We keep getting asked for a small sorting cell by schools and maker clubs, and I'd like us to build one: a colour-sorting belt conveyor with a little servo-driven desktop arm at its end, run from an Arduino Uno R3 because that's what their students already program. It should sort 20 mm cubes of up to 20 g three ways by colour, with a mixed stream averaging one cube every two seconds. The belt speed should be adjustable up to 150 mm/s. The arm has to pick cubes off the belt and set them down on the table, up to 170 mm from its own pivot. Reckon on about 50 cells a year.

These places have hand tools and perhaps a hobby machine or two, so anything that breaks has to come off and be replaced by itself. Teachers also want to take the cell apart and rearrange it. Our other classroom modules fix with M3 screws on a 25 mm grid, and this has to share that. With the arm parked it must stand on 600 x 350 mm of desk, and one student should be able to carry it, so keep it under 1.5 kg. Everything that moves runs from one 6 V, 36 W adapter. I want a stop that kills all the motors and keeps them dead until someone presses start.

Aim for 120 US dollars or less in materials and bought parts. On our side we have the usual small-firm workshop: a lathe and a mill, a router, printers, a laser, a sheet brake and a soldering bench. We also have suppliers for moulding, castings, sheet metal, circuit boards and cut textiles.

The designer's answer:

**What a 20 g cube asks of the cell**

The cube weighs 0.2 N, so strength hardly matters. Timing, the reach of small servos and the cell's own weight decide more. Three cases set the sizes: the arm stretched out with a cube, the belt starting under load, and a paddle or gripper stalled by a finger.

**Paddles for two colours, the arm for the third**

The arm could do all the sorting. A pick, carry and return is about nine moves of half a second, or roughly 5 s, which is too slow for a cube every 2 s. So two servo paddles sweep two colours into a divided chute, each in about 0.3 s (60° at 200°/s). Only the third colour, one cube in 6 s on average, goes to the arm.

The blades are 117 mm long on pivots 62 mm apart, so their sweeps cross. Side by side at one height, the pivots would have to stand some 105 mm apart. That would stretch the cell from 534 to about 577 mm, and the belt, bed and chute with it. Instead the second blade runs 3 mm above the first. The lower one passes 2.5 mm over the belt.

The chute falls at 30°, so cubes slide from rest up to a friction of tan 30° = 0.58. Beside it the far side plate drops to 50.6 mm, just under the belt's top at 51.5 mm, so nothing catches on the way across.

**A base that comes apart**

A single 6 mm acrylic base of 525 x 250 mm would weigh 0.94 kg (788 cm³ x 1.19), most of the 1.5 kg allowed. Six printed tiles, 100 mm square and sparsely filled, cover only what needs support. Each has sixteen keyholes on the 25 mm grid. An M3 nut drops through the 6.5 mm end on its screw and slides under the 3.3 mm slot, where a channel keeps it from turning. Modules therefore come off from above with a screwdriver. Five tiles are joined by tongues and screws. The sixth carries the drive end alone, held by a bolt and a peg.

**Belt and drive**

The belt is a 76 mm wide fabric loop on two 30 mm crowned rollers, 285 mm apart. Its upper run slides on a 6 mm acrylic bed, which also ties the side plates together. Ten cubes and about 26 g of belt at a friction of 0.4 drag with 0.226 x 9.81 x 0.4 = 0.9 N.

The driver leaves the TT gearmotor 4.2 V, which gives 0.027 N m rated, or 0.027 / 0.0155 = 1.7 N at the belt. Free speed is 840°/s, or 227 mm/s through equal gears, and about 170 mm/s under that drag. A 2:1 reduction would give 113 mm/s at best and miss the target, so the two 18-tooth gears are equal.

At stall the belt pulls 3.5 N. With half a turn of wrap and a friction of 0.3, that needs about 8 N on each roller. I allow 10 N, or about 5 N per bearing. The axles are 6 mm stainless steel, turned to 5 mm at the ends for 695 ball bearings. Two screws move the idler 1.4 mm in or 6 mm out.

**An arm that keeps its motors low**

Fully stretched, the upper arm lies 19° above level and the forearm 11° below, with the tips 233 mm from the base axis. I estimate 30 g for the gripper, 15 g for the forearm and 20 g for the upper arm with its rods. With a servo at each joint, the shoulder would carry about 0.14 N m, against 0.09 rated for an MG90S.

So both arm servos sit on the turret. One turns the 80 mm upper arm. The other lifts the 80 mm forearm through a 35 mm crank and a rod. Two more rods and a triangle keep the gripper level and take its tilting moment back to the turret.

- Shoulder: 0.065 kg x 9.81 x 0.076 m, plus 0.008 for the upper arm, is 0.06 N m.
- Elbow: 0.05 kg x 9.81 x 0.08 m, plus 0.006 for the forearm, is 0.045 N m.
- Base: it turns the mass against the ring's drag, 0.13 x 0.3 = 0.04 N m at a friction of 0.3. The tilting moment of about 0.13 N m leans the turret floor on a printed ring 37 mm across, so the servo's shaft takes mainly a pull of about 5 N, not bending.
- Gripper: half of stall gives about 0.7 N at each jaw.
- Paddles: dragging a cube at 100 mm takes about 0.01 N m, against 0.08 rated. Stalled by a finger, a blade's tip presses with 0.16 / 0.117 = 1.4 N. Its fuse holds 1.5 A and won't trip, so the servo's heating must be tested.

**Flat pieces, printed pieces, no moulds**

At 50 a year, even a 3,000-dollar mould adds 60 dollars to each cell in its first year, half the cost aim. So most pieces are 3 mm acrylic, laser-cut, and a club can replace one at a time. That process asks for flat shapes, tabs with 0.2 mm of play, and cross-shaped slots that trap M3 nuts.

Pieces with depth are printed. Tiles, feet, rollers, chute cheeks and the controller case are PLA. The gears, paddle brackets and everything that holds a bearing are PETG, with the bearing seats bored after printing. Axles are turned and milled. The belt is cut and butt-welded.

The main bought parts are four MG90S and two SG90 servos, the gearmotor, an L298N driver, a TCS3200 colour sensor, the Uno, bearings and screws.

**Power, stop and leads**

All seven motors at stall draw 4 x 0.75 + 2 x 0.65 + 1.05 = 5.35 A, inside the adapter's 6 A. A shield on the Uno carries a latched 6 V rail with four fused branches. The stop drops the rail, and only the start button restores it.

Two MOSFETs switch the rail, and a small thyristor holds their gates down through the stop button's closed contact. A hold fed from the rail itself could catch again after a quick press, because the motor driver's capacitors keep the rail up for a moment. The thyristor gets (6 - 0.8) / 330 = 16 mA and needs 5. It lets go when the stop breaks its path, and only the start button fires it again. With everything stalled, the two MOSFETs give off 5.35² x 0.024 = 0.7 W.

The stop's red cap, 14 mm across, stands on the shield and begins 72 mm behind the arm's axis. At that height the arm reaches about 55 mm back, and its raised elbow about 70, well above the cap.

The six servos use alike three-pin headers. The driver and the sensor each have one keyed socket that takes no other plug. Leads for the conveyor run in one bundle under the arm. The paddle and driver leads go on through windows under the belt. The moving servos' leads hang in free loops.

**Building it and changing a belt**

The conveyor is built lying on its far side plate: drive, take-up and chute first, then rollers, bed and belt, then the near side, and the motor driver and feet last. The near bearings are a slip fit on their journals, so for a new belt the conveyor is lifted off the tiles, and that side, once unscrewed, draws off by hand. Conveyor and arm plate then drop into the keyholes and slide home. The arm goes together from its base servo upward. Each pivot screw is run home, eased a fifth of a turn and locked.

**Check against the brief**

- Three-way sorting, a cube every 2 s: missed with even loading, otherwise to be tested. Two arm cubes in a row will make the belt wait, and it stands about 1 s for each pick. With colours in random order that costs 1 s + 2 s x 1/3 = 1.7 s for every 6 s of running, or 2.6 s a cube. Cubes must be loaded 1 s apart while the belt runs. The waits then average 3 s x 1/3 + 2 s x 2/9 + 1 s x 4/27 = 1.6 s, so three cubes take 3 + 1 + 1.6 = 5.6 s, or about 1.9 s each if the paddles keep up; a trial must show this before release. For even loading, the belt's end needs a fence that holds the arm's cubes while the belt runs on.
- Belt at 150 mm/s: to be tested. I calculate about 170 loaded, before losses in the gears and in bending the belt. The Uno adjusts it through the driver's ENB pin; should it fall short, a driver that drops less voltage is needed.
- 20 g payload: met on torque, 0.06 of 0.09 N m. The grip is to be tested, because the jaws swing and meet a 20 mm cube about 18° off parallel, so they need a friction of 0.32, or about 0.35 with the cube's weight. If cubes slip, the jaws must get rubber tips.
- 170 mm reach on the table: met, about 190 to the cube's centre.
- 600 x 350 mm: met, 534 x about 285 with the wires.
- 1.5 kg: met on an estimate of 1.1 kg, to be weighed.
- 6 V, 36 W: met, 5.35 A with everything stalled.
- Latched stop: to be tested. Buttons, latch and fuses have their places on the shield, the stop is clear of the arm's sweep, and the thyristor has three times the current that it needs to hold. The model leaves out the shield's tracks and small resistors. Before release these must be laid out, and the stop must be shown to cut all seven motors and keep them dead.
- 25 mm grid, M3: met, by keyholes and deck screws alike. The leads are drawn for this layout, so how far modules can be rearranged must be worked out.
- Broken pieces replaced by themselves: to be tested. Most are held by screws and tabs, but the arm's pivot screws are locked, and they must turn out without harming the acrylic; otherwise a weaker lock is needed.
- 120 dollars: not costed. Laser-cut sheet, printing without moulds and hobby servos serve it, but a priced parts list must settle it.

Some weak spots stay open. The servos have no brakes, so the arm sags when the stop is pressed; the buyer must say whether it may, or shoulder and elbow need springs. The 0.2 mm gap over the thrust ring lets the tips droop by about 233 x 0.2 / 18.5 = 2.5 mm, which the program must allow for. The pivots have no bushes and will wear; a long run must show whether they need them. The belt has no encoder, so paddle timing drifts with load; if cubes are missed, the drive roller must get one. The sensor has no hood and needs calibrating to the room's light, or a hood where that changes. The first paddle rests partly across the belt and leaves about 54 mm free, so cubes must be loaded on one line just past the belt's middle, where they also clear the sensor's lamps and the arm can find them. A guide for that line has still to be drawn.

design.py (build123d, millimetres) builds the pieces and their assembly, and ends with product, the parts list, where each made piece names the folder of its shop programs. Its other words: bodies: what moves as one, the first standing still; joins: how the copies of a body hold; joints: a tree, each at 0 in the pose drawn; after: joints that move first; loops: pins that close a linkage; couples: gears, screws, belts and cables; cables: drawn only; order: each copy with the way it comes from, and how far; show: about six seconds of the product at work; yearly: how many are made in a year; spec: the ratings, loads, sizes and flows of such a product; drives: what moves each axis; tools: tool points with their payload; tolerances: datums, sizes and fits that matter, by piece. Part 1 of 3:

FILE: design.py
"""Colour-sorting conveyor with a four-servo desktop arm, on keyhole tiles."""
from math import acos, asin, atan2, cos, degrees, dist, pi, radians, sin, tan

from build123d import *


# ---- Sheet, screws and fits
T = 3  # cast acrylic, from sheets gauged to within 0.15
PLAY = 0.2  # tab in slot, and screw in pivot hole
SLOT = T + PLAY
END_PLAY = 0.1  # each pivot screw is run home, eased by a fifth of a turn, and held there by a thread lock
LAYER = T + END_PLAY / 2
M3, M3_FREE, M3_PILOT = 3, 3.3, 2.5  # tapped, clear, and for a tapping screw
M2, M2_FREE, M2_PILOT = 2, 2.3, 1.7
PIVOT, SMALL_PIVOT = M3 + PLAY, M2 + PLAY
NUT_FLATS, NUT_HIGH, THIN_NUT = 5.5, 2.4, 1.5  # M3: ISO 4032 and ISO 4035
NUT_POCKET = NUT_FLATS + 0.3
NUT_SEAT = 3  # from a plate's edge to its trapped nut
SINK_D = 6.8  # countersink for ISO 10642 M3
WAFER_D, WAFER_T = 6, 1  # flat heads that bear squarely on the acrylic and pass beside the belt
LOW_HEAD_D, LOW_HEAD_T = 4, 0.6  # M2 heads on the elbow's horn, which pass beside the near upper link
PITCH, PIN, SOCKET = 2.54, 0.64, 0.6  # pin headers, and the contacts that grip them
BEARING_BORE, BEARING_D, BEARING_W, BEARING_RELIEF, BEARING_PRESS = 5, 13, 4, 9, 0.06  # 695
BALL_CIRCLE, BALL_D = 9, 2

# ---- Tiles
TILE, TILE_T, GRID = 100, 6, 25
KEY_WIDE, KEY_LONG = 6.5, 5.5  # an M3 nut drops through the wide end on its screw, and slides under the slot
KEY_RECESS_DEEP = 3.9  # the channel that keeps this nut from turning
TONGUE_W, TONGUE_LONG, TONGUE_T, TONGUE_HOLE = 11, 9, 3.3, 5
TONGUES = (GRID, TILE - GRID)
TONGUE_POCKET = 1.8  # takes the thickest ISO 4035 M3 nut flush
TILES = [(400, 100), (300, 50), (300, 150), (200, 0), (200, 100), (-25, 0)]
TILE_SCREWS = [(395, 125), (295, 175), (295, 125), (395, 175), (295, 75), (225, 105)]
HEAD_ROOM = 7  # round a tile screw that a module slides over
DECK = TILE_T + T  # top of the feet and of the mounting plate

# ---- Micro servo (MG90S, SG90): z = 0 on the flange's output side, x from the shaft along the body
SERVO_L, SERVO_W, SERVO_TOP, SERVO_BOSS = 22.8, 12.2, 4, 8.5
MG90S_BOTTOM, SG90_BOTTOM, LEAD_HIGH = -20.8, -17.3, 3
LEAD_NOTCH = (1.4, 4.4)  # lets a collar pass the root of the lead
SERVO_MID = (SERVO_L - SERVO_W) / 2
FLANGE_L, FLANGE_T, FLANGE_HOLES = 32, 2.3, 28
SPLINE_D, SPLINE_TOP = 4.8, 12
HORN_HUB, HORN_SEAT, HORN_TOP, HORN_SCREW = 7, 12.2, 13.6, 13
HORN_LINK = HORN_SEAT - T  # a link lies under the horn's arm
COLLAR_SCREW = 10.5

# ---- Conveyor: x along the belt, y from the near side plate's outer face
CONVEYOR_Y, WIDTH = 18, 86
WALL_X, WALL_TOP, WALL_TOES, TOE_TOP = (23.5, 286), 52.5, (8, 300), 27
FORK_X, FORK_TOP = 309, 47  # the side plates run on behind the sliders
DRIVE_X, IDLER_X, AXLE_Z = 16, 301, 35.5
ROLLER_D, ROLLER_CROWN, BELT_W, BELT_T = 30, 0.3, 76, 1
BELT_Y = (WIDTH - BELT_W) / 2
AXLE_D, AXLE_FLAT, AXLE_END_PLAY, JOURNAL = 6, 2.55, 0.4, 4.6
JOURNAL_D = BEARING_BORE - 0.01  # a slip fit, so that the near side draws off by hand for a change of belt
SET_SCREW_Z, SET_SCREW_LONG, SET_NUT = 5, 10, 5.3
BED_T, BED_X, BED_TOP = 6, (35, 275), AXLE_Z + ROLLER_D / 2
BED_TABS, BED_SCREWS, BED_SCREW_Z = [(66, 78), (172, 184), (238, 250)], (91.5, 263.5), 47.2
FEET = [(8, 76), (258, 300)]
FOOT_TABS, FOOT_SCREWS, FOOT_EAR, FOOT_NUT_SEAT = [(50, 64), (266, 276)], (15, 286), 9.5, 2
FOOT_KEYHOLES = [(37.5, 12.5), (262.5, 12.5), (262.5, 112.5)]  # in the narrow ends
FOOT_BOLTS = [(x, y - CONVEYOR_Y) for x, y in FOOT_KEYHOLES]
FOOT_PEG = (12.5, 87.5 - CONVEYOR_Y)  # keeps the lone tile from swinging on its bolt
WALL_WINDOW, WALL_HOLES, WALL_SLOT = (55.5, 22, 64, 34.5), [(91.5, 33.5), (263.5, 35)], (84, 10, 92, 14)
CABLE_WINDOW = (188, 9, 208, 17)
BLOCK_T, LUG_OUT, LUG_AXIS = 7, 15.5, 11.3
BLOCK_SCREWS = [(31.5, AXLE_Z), (21.5, 21.5)]
BLOCK_LUG, BLOCK_LUG_Z = (-6, 8), 24.5
GUIDE_X, GUIDE_Z, GUIDE_LUG = (273, 298), (17, 50), 9.6
GUIDE_SCREWS = [(279.5, 46), (277, 21), (292, 21)]
SLIDER_X, SLIDER_NECK, SLIDER_FLANGE, SLIDER_LUG = (285.5, 299.5, 313), 17, 20, (288, 297.5)
SLIDER_EAR, SLIDER_EAR_Z = (305, 313), 21  # with a screw that stands out
LUG_NUT = 3  # from a lug's end to its nut

# ---- Belt drive: two equal herringbone gears, the pinion under the hood
MODULE, TEETH, GEAR_W, GEAR_TWIST, BACKLASH = 2, 18, 7, 7, 0.4
GEAR_FLANGE, GEAR_FLANGE_T, GEAR_RUN_OUT = 42, 1.2, 0.4
GEAR_OUT = 0.8  # from the far side plate
MOTOR_Z = 28
MESH = degrees(asin((MOTOR_Z - AXLE_Z) / (MODULE * TEETH)))
MOTOR_X = DRIVE_X + MODULE * TEETH * cos(radians(MESH))
MOUNT_IN, MOUNT_OUT = 10, 15.2
MOUNT_SCREWS = [(30, 14), (78, 18), (78, 39)]
MOTOR_T, MOTOR_SHAFT, MOTOR_FLATS, MOTOR_SHAFT_LONG = 18.8, 5.4, 3.7, 8.8  # TT gearmotor
MOTOR_HOLES, MOTOR_PEG = [(20.5, -8.75), (20.5, 8.75)], 11

# ---- Paddles
PADDLE_X, PADDLE_Y, PADDLE_Z, PADDLE_ANGLES = (132.5, 194.5), -15, 44.8, (19.5, 13)
BLADE_LONG, BLADE_W, BLADE_EAR = 117, 8, 11.5
BLADE_GAP = 3  # where the upper blade crosses the lower one
BLADE_NUT_TURN = -10  # the thin nuts under the hub are held with a flat toward the servo's gear cap, and pass it and the side plate
BRACKET_W, BRACKET_DEEP, BRACKET_T, BRACKET_CUT, BRACKET_BACK = 42, 30, 5.4, 10.5, 6.5
BRACKET_ROOF = 1.2  # six layers over the servo's pocket and its screws' pilot holes
RAIL_X, RAIL_Z = (106, 210), (33.5, 25.5)
BRACKET_SCREW, BRACKET_RIB, CLAMP_BAR = 15.5, (34, 2), (38, 7, 7)  # a rib lies in the upper slot, two screws pass the lower one

# ---- Motor driver (L298N) and colour sensor (TCS3200)
PCB_T = 1.6
DRIVER_AT, DRIVER, DRIVER_HOLES, DRIVER_SPACER = (235.8, 28.5), 43, 37, 8
DRIVER_SCREWS = [(DRIVER_AT[0] - DRIVER_HOLES / 2, DRIVER_AT[1] + k * DRIVER_HOLES / 2) for k in (1, -1)]
DRIVER_NUT_SEAT, LONG_SCREW_OUT = 4, 24.4  # the nuts behind the side plate
SINK_W, SINK_HIGH, SINK_V, CHIP_SCREW = 23, 24, (-19.5, -7, -4), 19
DRIVER_HEADER, DRIVER_TERMINALS = (-7.5, 18.5), [(-17.5, 5), (17.5, 5), (9, 17.5)]
SENSOR_AT, SENSOR, SENSOR_LAMPS, SENSOR_PINS = (93, 68), (35, 27), 16, 14.5
SENSOR_SCREWS, SENSOR_STAND = [(-14.5, -11), (14.5, 11)], 1
HOLDER_W, HOLDER_T, HOLDER_TOP = 45, 3.5, 87
HOLDER_SCREWS = [WALL_HOLES[0], (99.5, 40)]

# ---- Chute: s runs down its floor
CHUTE_X, CHUTE_HALF, CHUTE_DEEP, CHUTE_LIP = 178.5, 58.5, 62, (1.7, 50)
CHUTE_SLOPE = 30
CHEEK_T, CHEEK_EAR, CHEEK_SCREW, CHEEK_SCREW_Z, CHEEK_HIGH = 4, 13, 8.4, 40, 66
HEEL_Z, HEEL_SCREWS_Z = 20, (39, 25)
CHUTE_SLOT_S, CHUTE_LUG_S = 12, 48
BEAD_SWELL = 0.04  # a slanted printed wall comes out this much proud
STRIP_Z, STOP_Z = (22, 45), (17.4, 31)
GATE_X, GATE_Z = (CHUTE_X - CHUTE_HALF, 272), BED_TOP + PLAY / 2
APRON_W, APRON_DEEP, APRON_Z = 22, 16, GATE_Z - PLAY
DIVIDER_X, DIVIDER_TABS, DIVIDER_SCREW = 2, [(12, 20), (48, 56)], 34
DIVIDER_NOSE, DIVIDER_TOP = 13, 62  # low where the first blade's tip passes over it

# ---- Arm: x backward from the base axis, y toward the far side, z from the table
ARM_AT, ARM_YAW = (351, 180), -12
PLATE = (307, 128.5, 450, 223)
PLATE_BOLTS = [(312.5, 212.5), (312.5, 137.5), (362.5, 212.5)]
POSTS, POST_PLATE, BASE_SERVO_Z = 43, 52, 28.5
THRUST_RING, THRUST_GAP, COLLAR_BOSS = (30, 37), 0.2, 7.8  # under the turret floor; a ring that drags is lapped at assembly
FLOOR_Z = BASE_SERVO_Z + HORN_LINK
SHOULDER, LINK, CRANK = (-21, 64.5), 80, 35
UPPER_ANGLE, CRANK_ANGLE = 76, 22
LEVEL_REAR, LEVEL_FRONT, TRIANGLE_SIDES = (39, 17), (-9, 18), (50, 80, 35)
ROD_W, FOREARM_W, UPPER_W, EYE_R, HUB_R = 8, 8.5, 11, 4.8, 7
WEB_AT, WEB_LONG, WEB_TAB = 50, 21, 4.5
FOREARM_Y = 10  # inner faces of the layers
UPPER_Y = FOREARM_Y + LAYER
TRIANGLE_Y = UPPER_Y + LAYER
LEVEL_Y = TRIANGLE_Y + LAYER
FAR_CHEEK_Y = UPPER_Y + HORN_SEAT - T
NEAR_CHEEK_Y = -(LEVEL_Y + HORN_SEAT - T)
CHEEK_X, CHEEK_BOTTOM, CHEEK_TOP = (-37, 26), 35, 80
CROSS_X, CROSS_Z, CROSS_HIGH, CROSS_TAB = (-32, 21), 47.5, 21, 4
FLOOR_TABS, SUPPORT_TAB, ROD_NOTCH = [(-24, -14), (2, 12)], 6, 7

# ---- Gripper: x and z from the wrist pivot
GRIP_SERVO = (-3.5, -2.5)
GRIP_TAB = (-13.5, -6.5)
TAB_HEAD, TAB_HOOK = 2.2, 2.5  # on the jaw plate's tabs: width outside a wrist side, and reach past each end of its notch
JAW_X, JAW_MODULE, JAW_TEETH, JAW_OPEN = -21.5, 2, 9, 60
JAW_Y = JAW_MODULE * JAW_TEETH / 2
JAW_ROOM = 0.5  # under the wrist sides, where the jaws' teeth pass
JAW_PIN, GRIP_CRANK, GRIP_LINK = (16.8, 5), 29, 16
SERRATION = 1.8

# ---- Controller (Arduino Uno R3): from the front left corner of its case
CASE_AT, CASE_WALL, CASE_FLOOR, CASE_HIGH, LID_T = (390, 142.5), 2, 1.6, 12.6, 1.6
UNO, UNO_AT, UNO_Z = (53.3, 68.6), (2.4, 2.4), 4.4
CASE = (UNO[0] + 2 * UNO_AT[0], UNO[1] + 2 * UNO_AT[1])
UNO_PEGS, UNO_SCREWS = [(2.5, 15.2), (50.8, 14)], [(17.8, 66), (45.7, 66)]
UNO_ROWS = [(2.54, 23.88, 8), (2.54, 45.72, 8), (50.8, 27.94, 8), (50.8, 50.8, 6)]  # the rows that the shield takes: first pin, and how many
ICSP_HEADERS, UNO_CHIP, UNO_CHIP_SIZE = [(25.4, 64.9, 0), (7.1, 18.3, 90)], (36.9, 46.4), (7.6, 35.2, 8)  # these stand up into the lid
USB_X, USB, USB_OUT, JACK_X, JACK, JACK_OUT, SOCKET_HIGH = 15.2, (12, 16, 11), 6.2, 45.7, (9, 14, 11), 1.8, 8.5
SHIELD, SHIELD_CORNER, SHIELD_AT = 57, 1.5, (-1.9, 13.1)  # on the Uno
SHIELD_ROWS = [(x - SHIELD_AT[0], y - SHIELD_AT[1] + PITCH * (count - 1) / 2) for x, y, count in UNO_ROWS]
SERVO_HEADERS = [(20, 24 + 2 * PITCH * k) for k in range(6)]
DRIVER_SOCKET, SENSOR_SOCKET, SUPPLY_TERMINAL = (34, 19), (33, 27), (51, 4.8)
STOP_AT, START_AT, STOP_CAP, START_CAP = (40, 45), (46.5, 23), (14, 7), (8, 3)  # each cap's width and height
PUSH_SWITCH, PLUNGER = (8.5, 8.5, 8), 11
RAIL_TRANSISTORS, LATCH_THYRISTOR = [(30, 7.5), (39, 7.5)], (29, 36)
SERVO_FUSES, BELT_FUSE = [(11, SERVO_HEADERS[k][1] + PITCH) for k in (0, 2, 4)], (20, 17)  # one beside each pair of servo headers
# Driver and sensor each have one shrouded, polarised socket of 2 mm pitch, which takes neither a servo's plug nor the other's
DRIVER_WAYS, SENSOR_WAYS = (6, 1, -2.8, 1.7), (4, 2, -2.5, 2.5)  # JST PH and PHD: pins in a row, rows, front and back of the shroud
FINE_PITCH, FINE_PIN, FINE_SOCKET = 2, 0.5, 0.46
SHROUD_END, SHROUD_WALL, SHROUD_FLOOR, SHROUD_HIGH, MATED_HIGH = 1.95, 0.5, 1.2, 6, 8
PLUG_HIGH, POLE, WIRE_D = 14, 5, 1.2
TRUNK_Y, TRUNK_Z, LANE, TIE_X = 159.4, 14.5, 1.3, 345  # the bundle of six ribbons under the arm


def step(point, length, angle):
    return point[0] + length * cos(radians(angle)), point[1] + length * sin(radians(angle))


def plus(a, b):
    return tuple(p + q for p, q in zip(a, b))


def heading(a, b):
    return degrees(atan2(b[1] - a[1], b[0] - a[0]))


ELBOW = step(SHOULDER, LINK, UPPER_ANGLE)
CRANK_END, TAIL = step(SHOULDER, CRANK, CRANK_ANGLE), step(ELBOW, CRANK, CRANK_ANGLE)
WRIST = step(ELBOW, -LINK, CRANK_ANGLE)
LEVEL_FOOT, LEVEL_HEAD = plus(SHOULDER, LEVEL_REAR), plus(ELBOW, LEVEL_REAR)
TOP_REAR, TOP_FRONT = plus(ELBOW, LEVEL_FRONT), plus(WRIST, LEVEL_FRONT)
WEB = step(SHOULDER, WEB_AT, UPPER_ANGLE)
GRIP_SHAFT = (GRIP_SERVO[0], 0)
LEVER_END = step(step((JAW_X, -JAW_Y), JAW_PIN[0], 180 + JAW_OPEN), JAW_PIN[1], 270 + JAW_OPEN)
GRIP_SPAN = dist(GRIP_SHAFT, LEVER_END)
GRIP_ANGLE = heading(GRIP_SHAFT, LEVER_END) + degrees(acos((GRIP_CRANK**2 + GRIP_SPAN**2 - GRIP_LINK**2) / (2 * GRIP_CRANK * GRIP_SPAN)))
GRIP_END = step(GRIP_SHAFT, GRIP_CRANK, GRIP_ANGLE)
JAW_Z, GRIP_LINK_Z = (GRIP_SERVO[1] - T - k * LAYER for k in (1, 2))
GRIP_CRANK_Z = GRIP_SERVO[1] - HORN_SEAT
POST_POINTS = [(SERVO_MID + i * POSTS / 2, j * POSTS / 2) for i in (-1, 1) for j in (-1, 1)]
FLANGE_POINTS = [(SERVO_MID + k * FLANGE_HOLES / 2, 0) for k in (-1, 1)]
COLLAR_POINTS = [(SERVO_MID, k * COLLAR_SCREW) for k in (-1, 1)]
BRACKET_POINTS = [(-SERVO_MID + k * BRACKET_SCREW, RAIL_Z[1]) for k in (-1, 1)]
LID_POINTS = [plus(UNO_AT, p) for p in UNO_SCREWS]
DRIVE_SPAN, IDLER_SPAN = WIDTH + MOUNT_IN - 2 * AXLE_END_PLAY, WIDTH - 2 * AXLE_END_PLAY
LOW = (Align.CENTER, Align.CENTER, Align.MIN)
CUT = Mode.SUBTRACT


# ---- Sketch and solid features that many pieces share
def outline(*corners, mode=Mode.ADD):
    """A polygon through (x, y) or (x, y, corner radius)."""
    face = Face(Wire.make_polygon([c[:2] for c in corners]))
    for x, y, *radius in corners:
        if radius:
            face = face.fillet_2d(radius[0], [face.vertices().sort_by_distance((x, y, 0))[0]])
    add(face, mode=mode)


def rect(x0, y0, x1, y1, r=0, mode=Mode.ADD):
    with Locations(((x0 + x1) / 2, (y0 + y1) / 2)):
        if r:
            RectangleRounded(abs(x1 - x0), abs(y1 - y0), r, mode=mode)
        else:
            Rectangle(abs(x1 - x0), abs(y1 - y0), mode=mode)


def discs(d, *points, mode=Mode.ADD):
    with Locations(*points):
        Circle(d / 2, mode=mode)


def holes(d, *points):
    discs(d, *points, mode=CUT)


def bar(a, b, width, mode=Mode.ADD):
    """A strip with round ends about a and b."""
    with Locations(((a[0] + b[0]) / 2, (a[1] + b[1]) / 2)):
        SlotCenterToCenter(dist(a, b), width, rotation=heading(a, b), mode=mode)


def taper(a, ra, b, rb, mode=Mode.ADD):
    """Two circles and the tangents between them."""
    way, lean = heading(a, b), degrees(acos((ra - rb) / dist(a, b)))
    p, q, r, s = step(a, ra, way + lean), step(a, ra, way - lean), step(b, rb, way - lean), step(b, rb, way + lean)
    edges = [Edge.make_three_point_arc(p, step(a, -ra, way), q), Edge.make_line(q, r), Edge.make_three_point_arc(r, step(b, rb, way), s), Edge.make_line(s, p)]
    add(Face(Wire(edges)), mode=mode)


def mortise(x0, y0, x1, y1):
    """The slot for a tab of these sizes."""
    rect(min(x0, x1) - PLAY / 2, min(y0, y1) - PLAY / 2, max(x0, x1) + PLAY / 2, max(y0, y1) + PLAY / 2, mode=CUT)


def nut_trap(at, angle, seat=NUT_SEAT):
    """A cross-shaped slot for an M3 screw and its nut, from an edge inward along angle."""
    with Locations(Location(at, angle)):
        rect(-0.5, -M3_FREE / 2, seat + NUT_HIGH + 2.2, M3_FREE / 2, mode=CUT)
        rect(seat, -(NUT_FLATS + PLAY) / 2, seat + NUT_HIGH + PLAY, (NUT_FLATS + PLAY) / 2, mode=CUT)


def servo_window():
    rect(-SERVO_W / 2 - PLAY, -SERVO_W / 2 - PLAY, SERVO_L - SERVO_W / 2 + PLAY, SERVO_W / 2 + PLAY, mode=CUT)


def collar_window():
    """The window with a notch for the lead, at the shaft's end of the body."""
    deep, wide = LEAD_NOTCH
    servo_window()
    rect(-SERVO_W / 2 - PLAY - deep, -wide / 2, 0, wide / 2, 0.5, mode=CUT)


def clamp_window():
    """The collar's window with the flange's screw holes; the one beside the lead opens into its notch."""
    collar_window()
    bar(FLANGE_POINTS[0], (0, 0), M2_FREE, mode=CUT)
    holes(M2_FREE, FLANGE_POINTS[1])


def horn_holes(*ways):
    holes(HORN_HUB + PLAY, (0, 0))
    holes(M2, *[(way * HORN_SCREW, 0) for way in ways])


def block(x0, x1, y0, y1, z0, z1, mode=Mode.ADD):
    with Locations(((x0 + x1) / 2, (y0 + y1) / 2, (z0 + z1) / 2)):
        Box(abs(x1 - x0), abs(y1 - y0), abs(z1 - z0), mode=mode)


def rounds(d, z0, z1, *points, mode=Mode.ADD):
    with Locations(*[(x, y, (z0 + z1) / 2) for x, y in points or [(0, 0)]]):
        Cylinder(d / 2, abs(z1 - z0), mode=mode)


def bores(d, z0, z1, *points):
    rounds(d, z0, z1, *points, mode=CUT)


def cross_bore(d, start, way, depth):
    with Locations(Plane(start, z_dir=way)):
        Cylinder(d / 2, depth, align=LOW, mode=CUT)


def countersinks(d, z, up, *points):
    """90 degree countersinks in the face at z, which looks along up."""
    with Locations(*[Plane((x, y, z), z_dir=(0, 0, -up)) for x, y in points]):
        Cone(d / 2, 1, d / 2 - 1, align=LOW, mode=CUT)


def seat_slot():
    with BuildSketch() as s:
        Circle((BEARING_D - BEARING_PRESS) / 2)
        Rectangle(2 * BEARING_D, BEARING_RELIEF, mode=Mode.INTERSECT)
    return s.face()


def bearing_seat(at, z):
    """A seat for a 695 bearing that opens toward -z, with its lead-in and a relief for the inner ring."""
    bores(BEARING_D - BEARING_PRESS, z, z + BEARING_W, at)
    with Locations((*at, z)):
        Cone(BEARING_D / 2 + 0.4, BEARING_D / 2 - 0.4, 0.8, align=LOW, mode=CUT)
    bores(BEARING_RELIEF, z, z + BEARING_W + 1.2, at)
    with Locations((*at, z + BEARING_W)):  # two crossed steps let the shoulder print as bridges
        add(Solid.extrude(seat_slot(), (0, 0, 0.2)), mode=CUT)
        Box(BEARING_RELIEF, BEARING_RELIEF, 0.4, align=LOW, mode=CUT)


def screw_lug(x0, x1, y, half, ramp):
    """A lug on a block's outer face with a ramp above it, bored along x, with a pocket for the nut."""
    section = [(-half, BLOCK_T), (half + ramp, BLOCK_T), (half, BLOCK_T + 4), (half, LUG_OUT), (-half, LUG_OUT)]
    add(Solid.extrude(Face(Wire.make_polygon([(x0, y + dy, z) for dy, z in section])), (x1 - x0, 0, 0)))
    cross_bore(M3_FREE, (x0, y, LUG_AXIS), (1, 0, 0), x1 - x0)
    block(x0 + LUG_NUT, x0 + LUG_NUT + NUT_HIGH + 0.3, y - NUT_POCKET / 2, y + NUT_POCKET / 2, LUG_AXIS - 3.4, LUG_OUT, mode=CUT)


def gear_face(module, teeth, pressure=20, addendum=1, backlash=BACKLASH):
    """Involute teeth, the first on +x; each flank is an arc through three points of its involute."""
    pitch = module * teeth / 2
    base, tip, root = pitch * cos(radians(pressure)), pitch + addendum * module, pitch - (addendum + 0.25) * module
    involute = lambda r: tan(acos(base / r)) - acos(base / r)
    half = lambda r: degrees((pi * module - backlash) / 4 / pitch + involute(pitch) - involute(max(r, base)))
    edges = []
    for k in range(teeth):
        a = 360 * k / teeth
        on = lambda r, side, a=a: step((0, 0), r, a + side * half(r))
        edges += [
            Edge.make_line(on(root, -1), on(base, -1)),
            Edge.make_three_point_arc(on(base, -1), on(pitch, -1), on(tip, -1)),
            Edge.make_three_point_arc(on(tip, -1), on(tip, 0), on(tip, 1)),
            Edge.make_three_point_arc(on(tip, 1), on(pitch, 1), on(base, 1)),
            Edge.make_line(on(base, 1), on(root, 1)),
            Edge.make_three_point_arc(on(root, 1), on(root, 0, a + 180 / teeth), on(root, -1, a + 360 / teeth)),
        ]
    return Face(Wire(edges))


def herringbone():
    face = gear_face(MODULE, TEETH)
    loft([Location((0, 0, z), (0, 0, turn)) * face for z, turn in ((0, 0), (GEAR_W / 2, GEAR_TWIST), (GEAR_W, 0))], ruled=True)


def axle_bore():
    """The flatted bore that slides on an axle."""
    with BuildSketch() as bore:
        Circle((AXLE_D + PLAY) / 2)
        rect(AXLE_FLAT + PLAY / 2, -AXLE_D, AXLE_D, AXLE_D, mode=CUT)
    return bore.sketch


# ---- Base
def make_tile():
    """A tile with sixteen keyholes; its tongues go under its neighbours."""
    keys = [(GRID * (i + 0.5), GRID * (j + 0.5)) for i in range(4) for j in range(4)]
    with BuildPart() as p:
        with BuildSketch():
            rect(PLAY / 2, PLAY / 2, TILE - PLAY / 2, TILE - PLAY / 2, 5)
        extrude(amount=TILE_T)
        chamfer(p.edges().group_by(Axis.Z)[-1], 0.6)
        reach = TONGUE_LONG - TONGUE_W / 2
        with BuildSketch():
            for s in TONGUES:
                bar((-reach, s), (1, s), TONGUE_W)
                bar((s, TILE + reach), (s, TILE - 1), TONGUE_W)
        extrude(amount=TONGUE_T)
        with BuildSketch():
            for s in TONGUES:
                bar((TILE - reach, s), (TILE, s), TONGUE_W + 0.6)
                bar((s, reach), (s, 0), TONGUE_W + 0.6)
        extrude(amount=TONGUE_T, mode=CUT)
        with BuildSketch():
            for x, y in keys:
                rect(x - NUT_POCKET / 2, y - KEY_LONG, x + NUT_POCKET / 2, y + KEY_WIDE / 2 + PLAY)
        extrude(amount=KEY_RECESS_DEEP, mode=CUT)
        with BuildSketch():  # snug pockets under the tongues keep their nuts
            for s in TONGUES:
                with Locations(Location((-TONGUE_HOLE, s), 90), Location((s, TILE + TONGUE_HOLE))):
                    RegularPolygon(NUT_FLATS / 2, 6, major_radius=False)
        extrude(amount=TONGUE_POCKET, mode=CUT)
        with BuildSketch():
            for x, y in keys:
                bar((x, y - KEY_LONG), (x, y), M3_FREE)
                discs(KEY_WIDE, (x, y - KEY_LONG))
            for s in TONGUES:
                discs(M3_FREE, (TILE - TONGUE_HOLE, s), (s, TONGUE_HOLE), (-TONGUE_HOLE, s), (s, TILE + TONGUE_HOLE))
        extrude(amount=TILE_T, mode=CUT)
    return p.part


# ---- Conveyor frame
def side_plate_sketch():
    (left, right), (toe, heel) = WALL_X, WALL_TOES
    with BuildSketch() as s:
        outline((toe, DECK), (FEET[0][1] + PLAY, DECK), (FEET[0][1] + PLAY, TILE_T), (FEET[1][0] - PLAY, TILE_T), (FEET[1][0] - PLAY, DECK),
                (heel, DECK, 4), (FORK_X, DECK + FORK_X - heel, 4), (FORK_X, FORK_TOP, 3), (right, FORK_TOP, 1.5), (right, WALL_TOP, 2),
                (left, WALL_TOP, 4), (left, TOE_TOP, 2), (toe, TOE_TOP, 3))
        for x0, x1 in FOOT_TABS:
            rect(x0, TILE_T, x1, DECK)
        for x in FOOT_SCREWS:
            nut_trap((x, DECK), 90, FOOT_NUT_SEAT)
        for x0, x1 in BED_TABS:
            mortise(x0, BED_TOP - BED_T, x1, BED_TOP)
        bar((IDLER_X - 2, AXLE_Z), (FORK_X, AXLE_Z), BEARING_RELIEF, mode=CUT)
        rect(*WALL_WINDOW, mode=CUT)
        rect(*WALL_SLOT, 1.5, mode=CUT)
        rect(*CABLE_WINDOW, 2, mode=CUT)
        holes(M3_FREE, *[(x, BED_SCREW_Z) for x in BED_SCREWS], *WALL_HOLES, *GUIDE_SCREWS)
    return s.sketch


def make_near_side_plate():
    with BuildPart() as p:
        extrude(side_plate_sketch(), T)
        with BuildSketch():
            for z in RAIL_Z:
                bar((RAIL_X[0], z), (RAIL_X[1], z), M3_FREE)
        extrude(amount=T, mode=CUT)
        bores(M3_FREE, 0, T, *BLOCK_SCREWS, *DRIVER_SCREWS)
    return p.part


CHUTE_SCREWS = [(CHUTE_X + k * (CHUTE_HALF + CHEEK_SCREW), z) for k in (-1, 1) for z in HEEL_SCREWS_Z]


def make_far_side_plate():
    """Its top edge drops below the belt from the chute's start to beyond the second blade's sweep, so that no part is pinned on it."""
    with BuildPart() as p:
        extrude(side_plate_sketch(), T)
        with BuildSketch():
            outline((GATE_X[0], GATE_Z), (GATE_X[1], GATE_Z), (GATE_X[1] + 6, WALL_TOP), (GATE_X[0] - 2, WALL_TOP))
            rect(TILE_SCREWS[5][0] - HEAD_ROOM / 2, 0, TILE_SCREWS[5][0] + HEAD_ROOM / 2, DECK, 1)
        extrude(amount=T, mode=CUT)
        block(MOTOR_X - 3.5, WALL_WINDOW[2], MOTOR_Z - 3.5, MOTOR_Z + 3.5, 0, T, mode=CUT)  # for a driver to the pinion's screw
        bores(M3_FREE, 0, T, *MOUNT_SCREWS, HOLDER_SCREWS[1], *CHUTE_SCREWS)
    return p.part


def make_slider_bed():
    """Carries the belt's upper run and ties the side plates."""
    with BuildPart() as p:
        with BuildSketch():
            rect(BED_X[0], T, BED_X[1], WIDTH - T, 2)
            for x0, x1 in BED_TABS:
                rect(x0, 0, x1, WIDTH)
            for x in BED_SCREWS:
                nut_trap((x, T), 90)
                nut_trap((x, WIDTH - T), -90)
            nut_trap((DRIVER_SCREWS[0][0], T), 90, DRIVER_NUT_SEAT)
            with Locations((sum(BED_X) / 2, WIDTH / 2)), GridLocations(79, 15, 3, 4):
                RectangleRounded(72, 10, 4, mode=CUT)
        extrude(amount=BED_T)
    return p.part


def foot(k, edge, bolts):
    (x0, x1), screws = FEET[k], [(FOOT_SCREWS[k], y) for y in (T / 2, WIDTH - T / 2)]
    with BuildPart() as p:
        with BuildSketch():
            outline((x0, -FOOT_EAR, 3), (x1, -FOOT_EAR, 3), *edge)
            for y in (0, WIDTH - T):
                mortise(FOOT_TABS[k][0], y, FOOT_TABS[k][1], y + T)
            rect(x0 + 10, 14, x1 - 14, WIDTH - 18, 4, mode=CUT)
            holes(M3_FREE, *screws, *bolts)
        extrude(amount=T)
        countersinks(SINK_D, 0, -1, *screws)
    return p.part


def make_drive_foot():
    x0, x1 = FEET[0]
    with BuildPart() as p:
        add(foot(0, [(x1, WIDTH), (x0 + 15, WIDTH), (x0 + 15, WIDTH + 5, 2), (x0, WIDTH + 5, 2)], FOOT_BOLTS[:1]))
        rounds(M3, -T, 0, FOOT_PEG)
        chamfer(p.edges().group_by(Axis.Z)[0], 0.4)
    return p.part


def make_idler_foot():
    (x0, x1), (x, y) = FEET[1], TILE_SCREWS[4]
    with BuildPart() as p:
        add(foot(1, [(x1, WIDTH + 14, 3), (x0, WIDTH + 14, 3)], FOOT_BOLTS[1:]))
        block(x - HEAD_ROOM / 2, x1, y - CONVEYOR_Y - HEAD_ROOM / 2, y - CONVEYOR_Y + KEY_LONG + HEAD_ROOM / 2, 0, T, mode=CUT)
    return p.part


# ---- Corner blocks: x and y as on the side plate, z outward from it
def make_bearing_block():
    with BuildPart() as p:
        with BuildSketch():
            outline((BLOCK_LUG[0], 17.5), (25, 17.5), (33, 25), (33, 28), (38, 31.5), (38, 37.5), (31, 44.5), (25, 44.5), (25, 46), (BLOCK_LUG[0], 46))
            holes(M3_PILOT, *BLOCK_SCREWS)
            holes(BEARING_RELIEF, (DRIVE_X, AXLE_Z))
        extrude(amount=BLOCK_T)
        chamfer(p.edges().group_by(Axis.Z)[-1].filter_by(Axis.X).group_by(Axis.Y)[-1], 1.5)
        bearing_seat((DRIVE_X, AXLE_Z), 0)
        screw_lug(*BLOCK_LUG, BLOCK_LUG_Z, 5.5, 4)
        cross_bore(5.4, (FOOT_BOLTS[0][0], 0, -FOOT_BOLTS[0][1]), (0, 1, 0), WALL_TOP)  # lets a driver down to the deck screw
    return p.part


def make_take_up_guide():
    """Holds the slider against the side plate in a T-channel; its lug takes the thrust of the take-up screw."""
    (x0, x1), (y0, y1) = GUIDE_X, GUIDE_Z
    with BuildPart() as p:
        block(x0, x1, y0, y1, 0, BLOCK_T)
        chamfer(p.edges().group_by(Axis.Z)[-1].group_by(Axis.Y)[-1], 1.5)
        with BuildSketch(Plane.YZ.offset(x0)):
            outline((23.5, BLOCK_T), (43.5, BLOCK_T), (39.5, LUG_OUT, 3), (30.5, LUG_OUT, 3))
        extrude(amount=GUIDE_LUG)
        cross_bore(M3_FREE, (x0, AXLE_Z, LUG_AXIS), (1, 0, 0), GUIDE_LUG)
        with BuildSketch(Plane.YZ.offset(x0 + GUIDE_LUG + 1)):
            outline(*slider_section(0.25))
        extrude(amount=x1 - x0, mode=CUT)
        bores(M3_PILOT, 0, BLOCK_T, *GUIDE_SCREWS)
    return p.part


def slider_section(play):
    neck, flange = SLIDER_NECK / 2 + play, SLIDER_FLANGE / 2 + play
    side = [(flange, 0), (flange, 2.5), (neck, 4.5), (neck, BLOCK_T)]
    return [(AXLE_Z + y, z) for y, z in side] + [(AXLE_Z - y, z) for y, z in side[::-1]]


def make_take_up_slider():
    (x0, x1, x2), (y0, y1) = SLIDER_X, GUIDE_Z
    with BuildPart() as p:
        block(x1, x2, y0 - 1, y1 + 1, 0, BLOCK_T)
        chamfer(p.edges().group_by(Axis.Z)[-1].group_by(Axis.Y)[-1], 2)
        with BuildSketch(Plane.YZ.offset(x0)):
            outline(*slider_section(0))
        extrude(amount=x1 - x0)
        with BuildSketch(Plane.XY.offset(BLOCK_T)):
            outline((304, 47), (311, 47), (309, 40))
        extrude(amount=-BLOCK_T + 1.6, mode=CUT)
        bearing_seat((IDLER_X, AXLE_Z), 0)
        screw_lug(*SLIDER_LUG, AXLE_Z, 5.5, 3)
        screw_lug(*SLIDER_EAR, SLIDER_EAR_Z, 5, 5)
    return p.part


def make_far_take_up_guide():
    with BuildPart() as p:
        add(mirror(make_take_up_guide(), Plane.XY, mode=Mode.PRIVATE))
    return p.part


def make_far_take_up_slider():
    with BuildPart() as p:
        add(mirror(make_take_up_slider(), Plane.XY, mode=Mode.PRIVATE))
    return p.part


def make_motor_mount():
    """Carries the gearmotor and the drive axle's far bearing, and hoods the pinion."""
    axle, motor, clear = (DRIVE_X, -AXLE_Z), (MOTOR_X, -MOTOR_Z), MODULE * (TEETH + 2) + 2
    screws, motor_screws = [(x, -z) for x, z in MOUNT_SCREWS], [plus(motor, h) for h in MOTOR_HOLES]
    with BuildPart() as p:
        with BuildSketch(Plane.XY.offset(MOUNT_IN)):
            outline((6, -45, 9), (37, -45), (37, -WALL_TOP), (69, -WALL_TOP), (73, -48), (73, -45), (83, -45, 3), (83, -13, 3), (45, -13), (36, -9.2), (25, -9.2, 4), (25, -21), (6, -28, 6))
        extrude(amount=MOUNT_OUT - MOUNT_IN)
        with BuildSketch():
            outline((37, -44), (37, -WALL_TOP), (69, -WALL_TOP), (73, -48), (73, -45), (83, -45, 3), (83, -13, 3), (74, -13), (74, -40), (62, -44))
            holes(clear, motor)
            holes(4.4, *motor_screws)
            discs(8, screws[0])
        extrude(amount=MOUNT_IN)
        with BuildSketch(Plane.YZ):
            outline((-45, MOUNT_OUT), (-WALL_TOP, MOUNT_OUT), (-WALL_TOP, MOUNT_OUT - WALL_TOP + 45))
        extrude(amount=83, mode=CUT)
        bearing_seat(axle, MOUNT_IN)
        bores(12, MOUNT_IN, MOUNT_OUT, motor)
        bores(4.4, MOUNT_IN, MOUNT_OUT, plus(motor, (MOTOR_PEG, 0)))
        bores(M3_PILOT, MOUNT_IN, MOUNT_OUT, *motor_screws)
        bores(M3_PILOT, 0, 8.5, *screws)
    return p.part


# ---- Rollers, gears and belt
def make_roller():
    """Crowned, with five spokes and a boss for its set screw and nut."""
    r = ROLLER_D / 2
    with BuildPart() as p:
        with BuildSketch(Plane.XZ):
            with BuildLine():
                ThreePointArc((r - ROLLER_CROWN, 0), (r, BELT_W / 2), (r - ROLLER_CROWN, BELT_W))
                Polyline((r - ROLLER_CROWN, BELT_W), (0, BELT_W), (0, 0), (r - ROLLER_CROWN, 0))
            make_face()
        revolve(axis=Axis.Z)
        with BuildSketch():
            Circle(r - 2)
            Circle(5, mode=CUT)
            with PolarLocations(r / 2, 5):
                Rectangle(r, 1.4, mode=CUT)
        extrude(amount=BELT_W, mode=CUT)
        block(0, r - 1.5, -4.5, 4.5, 0, 2 * SET_SCREW_Z)
        block(SET_NUT - 0.3, SET_NUT + NUT_HIGH, -NUT_POCKET / 2, NUT_POCKET / 2, 0, SET_SCREW_Z + 3.4, mode=CUT)
        cross_bore(M3_FREE, (0, 0, SET_SCREW_Z), (1, 0, 0), r)
        extrude(axle_bore(), BELT_W, mode=CUT)
        countersinks(AXLE_D + 1, 0, -1, (0, 0))
        countersinks(AXLE_D + 1, BELT_W, 1, (0, 0))
    return p.part


def axle(span):
    """Shoulders span apart, a journal at each end, and a flat for roller and gear."""
    with BuildPart() as p:
        rounds(AXLE_D, 0, span)
        chamfer(p.edges().filter_by(GeomType.CIRCLE), 0.2)
        rounds(JOURNAL_D, -JOURNAL, span + JOURNAL)
        chamfer(p.edges().group_by(Axis.Z)[0] + p.edges().group_by(Axis.Z)[-1], 0.4)
        block(AXLE_FLAT, AXLE_D, -AXLE_D, AXLE_D, 0, span, mode=CUT)
    return p.part


def make_drive_axle():
    return axle(DRIVE_SPAN)


def make_idler_axle():
    return axle(IDLER_SPAN)


def make_roller_gear():
    """Its teeth stand on a flange and are bevelled toward the belt."""
    high, low, tip = GEAR_W + GEAR_OUT + BELT_Y, -GEAR_RUN_OUT - GEAR_FLANGE_T, MODULE * (TEETH + 2) / 2
    with BuildPart() as p:
        herringbone()
        with BuildSketch(Plane.XZ):
            outline((tip - 3.5, GEAR_W + 0.5), (tip + 1, GEAR_W + 0.5), (tip + 1, GEAR_W - 3))
        revolve(axis=Axis.Z, mode=CUT)
        extrude(gear_face(MODULE, TEETH), -GEAR_RUN_OUT)
        rounds(GEAR_FLANGE, low, -GEAR_RUN_OUT)
        rounds(13, GEAR_W, high)
        extrude(axle_bore(), high, both=True, mode=CUT)
        countersinks(AXLE_D + 1, high, 1, (0, 0))
    return p.part


PINION_HIGH = MOUNT_OUT - GEAR_OUT - 0.5
PINION_FLOOR = MOUNT_OUT - GEAR_OUT - MOTOR_SHAFT_LONG


def make_motor_pinion():
    """The gear's mate, on the gearmotor's double-flatted shaft."""
    with BuildPart() as p:
        herringbone()
        rounds(10.5, GEAR_W, PINION_HIGH)
        with BuildSketch(Plane.XY.offset(PINION_FLOOR)):
            Circle((MOTOR_SHAFT + PLAY) / 2)
            Rectangle(MOTOR_FLATS + PLAY, 2 * MOTOR_SHAFT, mode=Mode.INTERSECT)
        extrude(amount=PINION_HIGH, mode=CUT)
        bores(M2_FREE, 0, PINION_FLOOR)
        bores(4.6, 0, PINION_FLOOR - 2)
    return p.part


def make_belt():
    """A strip of polyester fabric, butt-welded into a loop."""
    with BuildPart() as p:
        with BuildSketch():
            bar((0, 0), (IDLER_X - DRIVE_X, 0), ROLLER_D + 2 * BELT_T)
            bar((0, 0), (IDLER_X - DRIVE_X, 0), ROLLER_D, mode=CUT)
        extrude(amount=BELT_W)
    return p.part


# ---- Paddles: the servo's shaft at the origin, z = 0 on its flange
def bracket_corners(inset):
    left, right = -SERVO_MID - BRACKET_W / 2 + inset, -SERVO_MID + BRACKET_W / 2 - inset
    front, cut = -PADDLE_Y - BRACKET_DEEP, BRACKET_CUT - inset
    return [(left, front + cut), (left + cut, front), (right - cut, front), (right, front + cut)]


def make_paddle_bracket():
    wall, corners = -PADDLE_Y, bracket_corners(0)
    (left, knee), right = corners[0], corners[-1][0]
    (long, deep), sill = BRACKET_RIB, RAIL_Z[0] - M3_FREE / 2 - PADDLE_Z
    with BuildPart() as p:
        with BuildSketch():
            outline(*corners, (right, wall), (left, wall))
        extrude(amount=BRACKET_T)
        block(left, right, wall - BRACKET_BACK, wall, RAIL_Z[1] - 5 - PADDLE_Z, 0)
        with BuildSketch(Plane.YZ.offset(-SERVO_MID)):  # the rib rests on the slot's lower edge and keeps the bracket level
            outline((wall, sill), (wall + deep, sill), (wall + deep, sill + T - deep), (wall, sill + T))
        extrude(amount=long / 2, both=True)
        for x in (left, right - 2.6):
            block(x, x + 2.6, knee, wall, -9.5, 0)
        with BuildSketch():
            rect(SERVO_W / 2 - SERVO_L - PLAY, -SERVO_W / 2 - PLAY, SERVO_W / 2 + PLAY, SERVO_W / 2 + PLAY)
        extrude(amount=BRACKET_T - BRACKET_ROOF, mode=CUT)
        bores(SERVO_W + 0.6, 0, BRACKET_T)
        bores(6, 0, BRACKET_T, (-SERVO_W / 2, 0))
        bores(M2_PILOT, 0, BRACKET_T - BRACKET_ROOF, *[(-x, y) for x, y in FLANGE_POINTS])
        for x, z in BRACKET_POINTS:
            cross_bore(M3_FREE, (x, wall, z - PADDLE_Z), (0, -1, 0), BRACKET_BACK)
    return p.part


def make_clamp_bar():
    """Takes a bracket's screws behind the side plate, so that the paddle is set from outside."""
    with BuildPart() as p:
        Box(*CLAMP_BAR, align=LOW)
        fillet(p.edges().filter_by(Axis.Z), 2)
        bores(M3_PILOT, 0, CLAMP_BAR[2], (-BRACKET_SCREW, 0), (BRACKET_SCREW, 0))
    return p.part


def make_paddle_collar():
    corners, back = bracket_corners(2.9), -PADDLE_Y - BRACKET_BACK - PLAY
    with BuildPart() as p:
        with BuildSketch():
            outline(*corners, (corners[-1][0], back), (corners[0][0], back))
            with Locations(Rot(0, 0, 180)):
                clamp_window()
        extrude(amount=T)
    return p.part


def make_paddle_clamp():
    """Backs the blue collar under the servo's flange."""
    back, front = -PADDLE_Y - BRACKET_BACK - PLAY, -PADDLE_Y - BRACKET_DEEP - 0.5
    left, right = bracket_corners(2.9)[0][0], bracket_corners(2.9)[-1][0]
    with BuildPart() as p:
        with BuildSketch():
            outline((left, front, 15), (right, front, 15), (right, back, 2), (left, back, 2))
            with Locations(Rot(0, 0, 180)):
                clamp_window()
        extrude(amount=T)
    return p.part


BLADE_EARS = [(0, BLADE_EAR), (0, -BLADE_EAR)]


def blade_root():
    outline((-12, 0, 3), (-4.5, -7.5, 6), (-3.5, -15.5, 3), (4, -15.5, 3), (6, -7.5, 6), (22, -BLADE_W / 2), (22, BLADE_W / 2), (6, 7.5, 6), (4, 15.5, 3), (-3.5, 15.5, 3), (-4.5, 7.5, 6))


def make_lower_blade():
    with BuildPart() as p:
        with BuildSketch():
            blade_root()
            bar((20, 0), (BLADE_LONG - BLADE_W / 2, 0), BLADE_W)
            holes(M3_FREE, *BLADE_EARS)
            horn_holes(1)
        extrude(amount=T)
    return p.part


def make_blade_hub():
    """Takes the second horn, and carries the upper blade above the lower one."""
    with BuildPart() as p:
        with BuildSketch():
            bar(*BLADE_EARS, 7.6)
            taper((0, 0), 7.5, (HORN_SCREW, 0), 3.5)
            holes(M3_FREE, *BLADE_EARS)
            horn_holes(1)
        extrude(amount=T)
    return p.part


def make_upper_blade():
    half = BLADE_W / 2
    with BuildPart() as p:
        with BuildSketch():
            outline((-12, -3, 5), (-2.5, -18.5, 4), (27, -half - 1, 30), (48, -half), (48, half), (33, half + 1, 30), (-5, 17.5, 4))
            bar((46, 0), (BLADE_LONG - half, 0), BLADE_W)
            holes(M3_FREE, *BLADE_EARS)
            taper((0, 0), 4.2, (16.5, 0), 2.9, mode=CUT)
        extrude(amount=T)
    return p.part


# ---- Sensor holder: x and y as on the side plate from the sensor's centre, z toward the belt
def make_sensor_holder():
    half, top, low = HOLDER_W / 2, HOLDER_TOP - SENSOR_AT[1], WALL_TOP + 0.3 - SENSOR_AT[1]
    screws = [(x - SENSOR_AT[0], z - SENSOR_AT[1]) for x, z in HOLDER_SCREWS]
    with BuildPart() as p:
        with BuildSketch():
            outline((-half, low), (half, low), (half, top - 5), (half - 5, top), (5 - half, top), (-half, top - 5))
            for k in (-1, 1):
                rect(k * SENSOR_PINS - 1.8, -5.8, k * SENSOR_PINS + 1.8, 5.8, mode=CUT)
        extrude(amount=-HOLDER_T)
        with BuildSketch():
            outline((-8, low), (-8, -39, 3), (11.5, -39, 3), (11.5, low))
        extrude(amount=-BLOCK_T)
        block(-8, 11.5, low, 5, -BLOCK_T, 0)  # a rib up the back
        bores(M3_PILOT, -BLOCK_T, 0, *screws)
        bores(6.4, -BLOCK_T, 0, (BED_SCREWS[0] - SENSOR_AT[0], BED_SCREW_Z - SENSOR_AT[1]))
        rounds(5, 0, SENSOR_STAND, *SENSOR_SCREWS, *[(-x, y) for x, y in SENSOR_SCREWS])
        bores(M2_PILOT, -HOLDER_T, SENSOR_STAND, *SENSOR_SCREWS)
    return p.part


# ---- Chute
SLOPE = Location((0, *CHUTE_LIP), (-CHUTE_SLOPE, 0, 0))  # the floor's top face, from the far side plate
CHUTE_LUG = CHUTE_HALF + CHEEK_SCREW

def make_chute_floor():
    long = (CHUTE_DEEP - CHUTE_LIP[0] - 0.3) / cos(radians(CHUTE_SLOPE))
    with BuildPart() as p:
        with BuildSketch():
            rect(PLAY - CHUTE_HALF, 0, CHUTE_HALF - PLAY, long)
            rect(-CHUTE_HALF - CHEEK_T, CHUTE_SLOT_S + PLAY, CHUTE_HALF + CHEEK_T, long)
            rect(-CHUTE_HALF - CHEEK_EAR, CHUTE_LUG_S - 6, CHUTE_HALF + CHEEK_EAR, CHUTE_LUG_S + 6, 2)
            for s0, s1 in DIVIDER_TABS:
                mortise(DIVIDER_X - T / 2, s0, DIVIDER_X + T / 2, s1)
            holes(M3_FREE, (DIVIDER_X, DIVIDER_SCREW), (-CHUTE_LUG, CHUTE_LUG_S), (CHUTE_LUG, CHUTE_LUG_S))
        extrude(amount=T)
    return p.part


def floor_z(out):
    return CHUTE_LIP[1] - (out - CHUTE_LIP[0]) * tan(radians(CHUTE_SLOPE))


def make_chute_divider():
    """x outward from the far side plate, y up; it stands above the belt, so that a thrown part keeps its lane."""
    front, rear = CHUTE_LIP[0] + 2, CHUTE_DEEP - T - 0.5
    with BuildPart() as p:
        with BuildSketch():
            outline((front, floor_z(front)), (rear, floor_z(rear)), (rear, 34, 2), (25, DIVIDER_TOP, 4), (DIVIDER_NOSE + 2, DIVIDER_TOP, 2), (DIVIDER_NOSE, APRON_Z, 1), (front, APRON_Z))
            with Locations(Location(CHUTE_LIP, -CHUTE_SLOPE)):
                for s0, s1 in DIVIDER_TABS:
                    rect(s0, -T, s1, 1)
            nut_trap(step(CHUTE_LIP, DIVIDER_SCREW, -CHUTE_SLOPE), 90 - CHUTE_SLOPE)
        extrude(amount=T)
    return p.part


def make_chute_stop():
    """Closes the chute below the blue strip, which keeps its tabs in the cheeks."""
    with BuildPart() as p:
        with BuildSketch():
            rect(PLAY - CHUTE_HALF, STOP_Z[0], CHUTE_HALF - PLAY, STOP_Z[1])
            rect(-CHUTE_HALF - CHEEK_T, STRIP_Z[0], CHUTE_HALF + CHEEK_T, STOP_Z[1])
        extrude(amount=T)
    return p.part


def make_chute_end():
    with BuildPart() as p:
        with BuildSketch():
            rect(-CHUTE_HALF - CHEEK_EAR, STRIP_Z[0], CHUTE_HALF + CHEEK_EAR, STRIP_Z[1], 3)
            holes(M3_FREE, (-CHUTE_LUG, CHEEK_SCREW_Z), (CHUTE_LUG, CHEEK_SCREW_Z))
        extrude(amount=T)
    return p.part


def chute_cheek(*crest):
    """x outward from its inner face; a long heel with two screws carries the overhang."""
    low, top = CHEEK_SCREW_Z - 5, STRIP_Z[1]
    with BuildPart() as p:
        with BuildSketch(Plane.YZ):
            outline((0, HEEL_Z), (38, HEEL_Z, 6), (CHUTE_DEEP - 4, 9.5, 2), (CHUTE_DEEP, floor_z(CHUTE_DEEP) - 1), (CHUTE_DEEP, top), (36, top, 6), *crest)
        extrude(amount=CHEEK_T)
        with BuildSketch(Plane.XZ):
            outline((0, HEEL_Z), (CHEEK_EAR, HEEL_Z, 3), (CHEEK_EAR, top, 3), (0, top))
        extrude(amount=-BLOCK_T)
        with BuildSketch(Plane.XZ.offset(-CHUTE_DEEP)):
            outline((0, low), (CHEEK_EAR, low, 3), (CHEEK_EAR, top, 3), (0, top))
        extrude(amount=CHEEK_T)
        with Locations(SLOPE):
            block(0, CHEEK_EAR, CHUTE_LUG_S - 5.5, CHUTE_LUG_S + 5.5, 0, SLOT - BEAD_SWELL)
            block(0, CHEEK_EAR, CHUTE_SLOT_S, 2 * CHUTE_DEEP, -SLOT, 0, mode=CUT)
            bores(M3_FREE, 0, SLOT, (CHEEK_SCREW, CHUTE_LUG_S))
        block(0, CHEEK_T, CHUTE_DEEP - SLOT, CHUTE_DEEP, STRIP_Z[0], STOP_Z[1] + PLAY, mode=CUT)
        for z in HEEL_SCREWS_Z:
            cross_bore(M3_PILOT, (CHEEK_SCREW, 0, z), (0, 1, 0), BLOCK_T)
        cross_bore(M3_FREE, (CHEEK_SCREW, CHUTE_DEEP, CHEEK_SCREW_Z), (0, -1, 0), CHEEK_T)
    return p.part


def make_right_chute_cheek():
    """Lies below the belt, with an apron over which the second blade sweeps its part into the chute."""
    with BuildPart() as p:
        add(chute_cheek((APRON_DEEP + 6, APRON_Z, 6), (0, APRON_Z)))
        with BuildSketch(Plane.XY.offset(APRON_Z)):
            outline((0, 0), (APRON_W, 0), (APRON_W, APRON_DEEP, 5), (0, APRON_DEEP))
        extrude(amount=-T)
    return p.part


def make_left_chute_cheek():
    with BuildPart() as p:
        add(mirror(chute_cheek((10, CHEEK_HIGH, 4), (0, CHEEK_HIGH, 2)), Plane.YZ, mode=Mode.PRIVATE))
    return p.part


# ---- Arm base and turret
def make_mounting_plate():
    posts = [(ARM_AT[0] + y, ARM_AT[1] - x) for x, y in POST_POINTS]
    with BuildPart() as p:
        with BuildSketch():
            rect(*PLATE, 6)
            holes(M3, *posts)
            holes(M3_FREE, *[plus(CASE_AT, point) for point in LID_POINTS])
            holes(M3_FREE, *PLATE_BOLTS, (PLATE[2] - 5.5, PLATE[1] + 7))
            bar(TILE_SCREWS[3], plus(TILE_SCREWS[3], (0, KEY_LONG)), HEAD_ROOM, mode=CUT)
            with Locations(Location(ARM_AT, -90)):  # the base servo's bottom reaches into the plate
                collar_window()
        extrude(amount=T)
    return p.part


def make_servo_plate():
    """The turret's floor leans on its ring, which takes the tilting moment off horn and spline."""
    with BuildPart() as p:
        with BuildSketch():
            with Locations((SERVO_MID, 0)):
                RectangleRounded(POST_PLATE, POST_PLATE, 4.5)
            servo_window()
            holes(M3_FREE, *POST_POINTS)
        extrude(amount=T)
        with BuildSketch(Plane.XY.offset(T)):
            Circle(THRUST_RING[1] / 2)
            Circle(THRUST_RING[0] / 2, mode=CUT)
            rect(0, -SERVO_W / 2 - 2 * PLAY, SERVO_L, SERVO_W / 2 + 2 * PLAY, mode=CUT)  # open over the servo's body
        extrude(amount=HORN_LINK - THRUST_GAP - T)
        chamfer(p.edges().group_by(Axis.Z)[-1], 0.4)
        rounds(6.4, T, COLLAR_BOSS, *COLLAR_POINTS)
        bores(M3_PILOT, 0, COLLAR_BOSS, *COLLAR_POINTS)
    return p.part


def make_servo_collar():
    with BuildPart() as p:
        with BuildSketch():
            with Locations((SERVO_MID, 0)):
                RectangleRounded(34, 28.5, 8)
            collar_window()
            holes(M3_FREE, *COLLAR_POINTS)
        extrude(amount=T)
    return p.part


def make_turret_floor():
    """Lies between the base servo's horn and the servo plate's ring."""
    with BuildPart() as p:
        with BuildSketch():
            rect(CROSS_X[0] + T / 2 + PLAY, NEAR_CHEEK_Y, CROSS_X[1] - T / 2 - PLAY, FAR_CHEEK_Y)
            for x0, x1 in FLOOR_TABS:
                rect(x0, NEAR_CHEEK_Y - T, x1, FAR_CHEEK_Y + T)
            horn_holes(-1, 1)
        extrude(amount=T)
    return p.part


CROSS_TABS = [(CROSS_Z + k * CROSS_HIGH / 2 - k, CROSS_Z + k * (CROSS_HIGH / 2 - 1 - CROSS_TAB)) for k in (-1, 1)]


def cheek_cuts():
    with Locations(SHOULDER):
        servo_window()
        holes(M3, *COLLAR_POINTS)
    for x in CROSS_X:
        holes(M3_FREE, (x, CROSS_Z))
        for z0, z1 in CROSS_TABS:
            mortise(x - T / 2, z0, x + T / 2, z1)
    for x0, x1 in FLOOR_TABS:
        mortise(x0, FLOOR_Z, x1, FLOOR_Z + T)


def make_near_cheek():
    front, rear = CHEEK_X
    with BuildPart() as p:
        with BuildSketch():
            outline((front, CHEEK_BOTTOM, 2), (rear, CHEEK_BOTTOM, 2), (rear, 68, 6), (rear - 4, CHEEK_TOP, 3), (front, CHEEK_TOP, 3))
            cheek_cuts()
        extrude(amount=T)
    return p.part


def make_far_cheek():
    front, rear = CHEEK_X
    with BuildPart() as p:
        with BuildSketch():
            outline((front + 1, CHEEK_BOTTOM, 2), (rear, CHEEK_BOTTOM, 2), (rear, 68, 6), (rear - 4, 81.5), (-15, 81.5, 10), (front + 3.5, 74, 2), (front + 1, 58))
            discs(2 * EYE_R, LEVEL_FOOT)
            holes(PIVOT, LEVEL_FOOT)
            cheek_cuts()
        extrude(amount=T)
    return p.part


def make_cross_plate():
    """Ties the cheeks; a notch lets the drive rod lean back."""
    with BuildPart() as p:
        with BuildSketch():
            rect(NEAR_CHEEK_Y, CROSS_Z - CROSS_HIGH / 2, FAR_CHEEK_Y, CROSS_Z + CROSS_HIGH / 2)
            for z0, z1 in CROSS_TABS:
                rect(NEAR_CHEEK_Y - T, z0, FAR_CHEEK_Y + T, z1)
            nut_trap((NEAR_CHEEK_Y, CROSS_Z), 0)
            nut_trap((FAR_CHEEK_Y, CROSS_Z), 180)
            rect(-LEVEL_Y - 1, CROSS_Z + CROSS_HIGH / 2 - ROD_NOTCH, 1 - TRIANGLE_Y, CROSS_Z + CROSS_HIGH, 1, mode=CUT)
            mortise(-FOREARM_Y - T, CROSS_Z - SUPPORT_TAB / 2, -FOREARM_Y, CROSS_Z + SUPPORT_TAB / 2)
        extrude(amount=T)
    return p.part


def make_pivot_support():
    """Carries the near upper link on the shoulder's line."""
    front, rear, (x, z) = CROSS_X[0] + T / 2, CROSS_X[1] - T / 2, SHOULDER
    with BuildPart() as p:
        with BuildSketch():
            outline((front, FLOOR_Z + T), (rear, FLOOR_Z + T), (rear, CROSS_Z + 7), (0, CROSS_Z + 7, 10), (x + 3, z + 7, 6), (front + 3, z + 7, 6), (front, CROSS_Z + 10))
            rect(front - T, CROSS_Z - SUPPORT_TAB / 2, rear + T, CROSS_Z + SUPPORT_TAB / 2)
            holes(PIVOT, SHOULDER)
        extrude(amount=T)
    return p.part


# ---- Arm links: each along x from its lower or inner pivot
WEB_TABS = [(k * WEB_LONG / 2, k * (WEB_LONG / 2 - WEB_TAB)) for k in (-1, 1)]


def upper_link_sketch():
    with BuildSketch() as s:
        bar((0, 0), (LINK, 0), UPPER_W)
        discs(2 * HUB_R, (0, 0))
        holes(PIVOT, (LINK, 0))
        holes(M3_FREE, (WEB_AT, 0))
        for x0, x1 in WEB_TABS:
            mortise(WEB_AT + x0, -T / 2, WEB_AT + x1, T / 2)
    return s.sketch


def make_near_upper_link():
    with BuildPart() as p:
        extrude(upper_link_sketch(), T)
        bores(M3, 0, T)
    return p.part


def make_far_upper_link():
    with BuildPart() as p:
        extrude(upper_link_sketch(), T)
        bores(HORN_HUB + PLAY, 0, T)
        bores(M2, 0, T, (HORN_SCREW, 0))
    return p.part
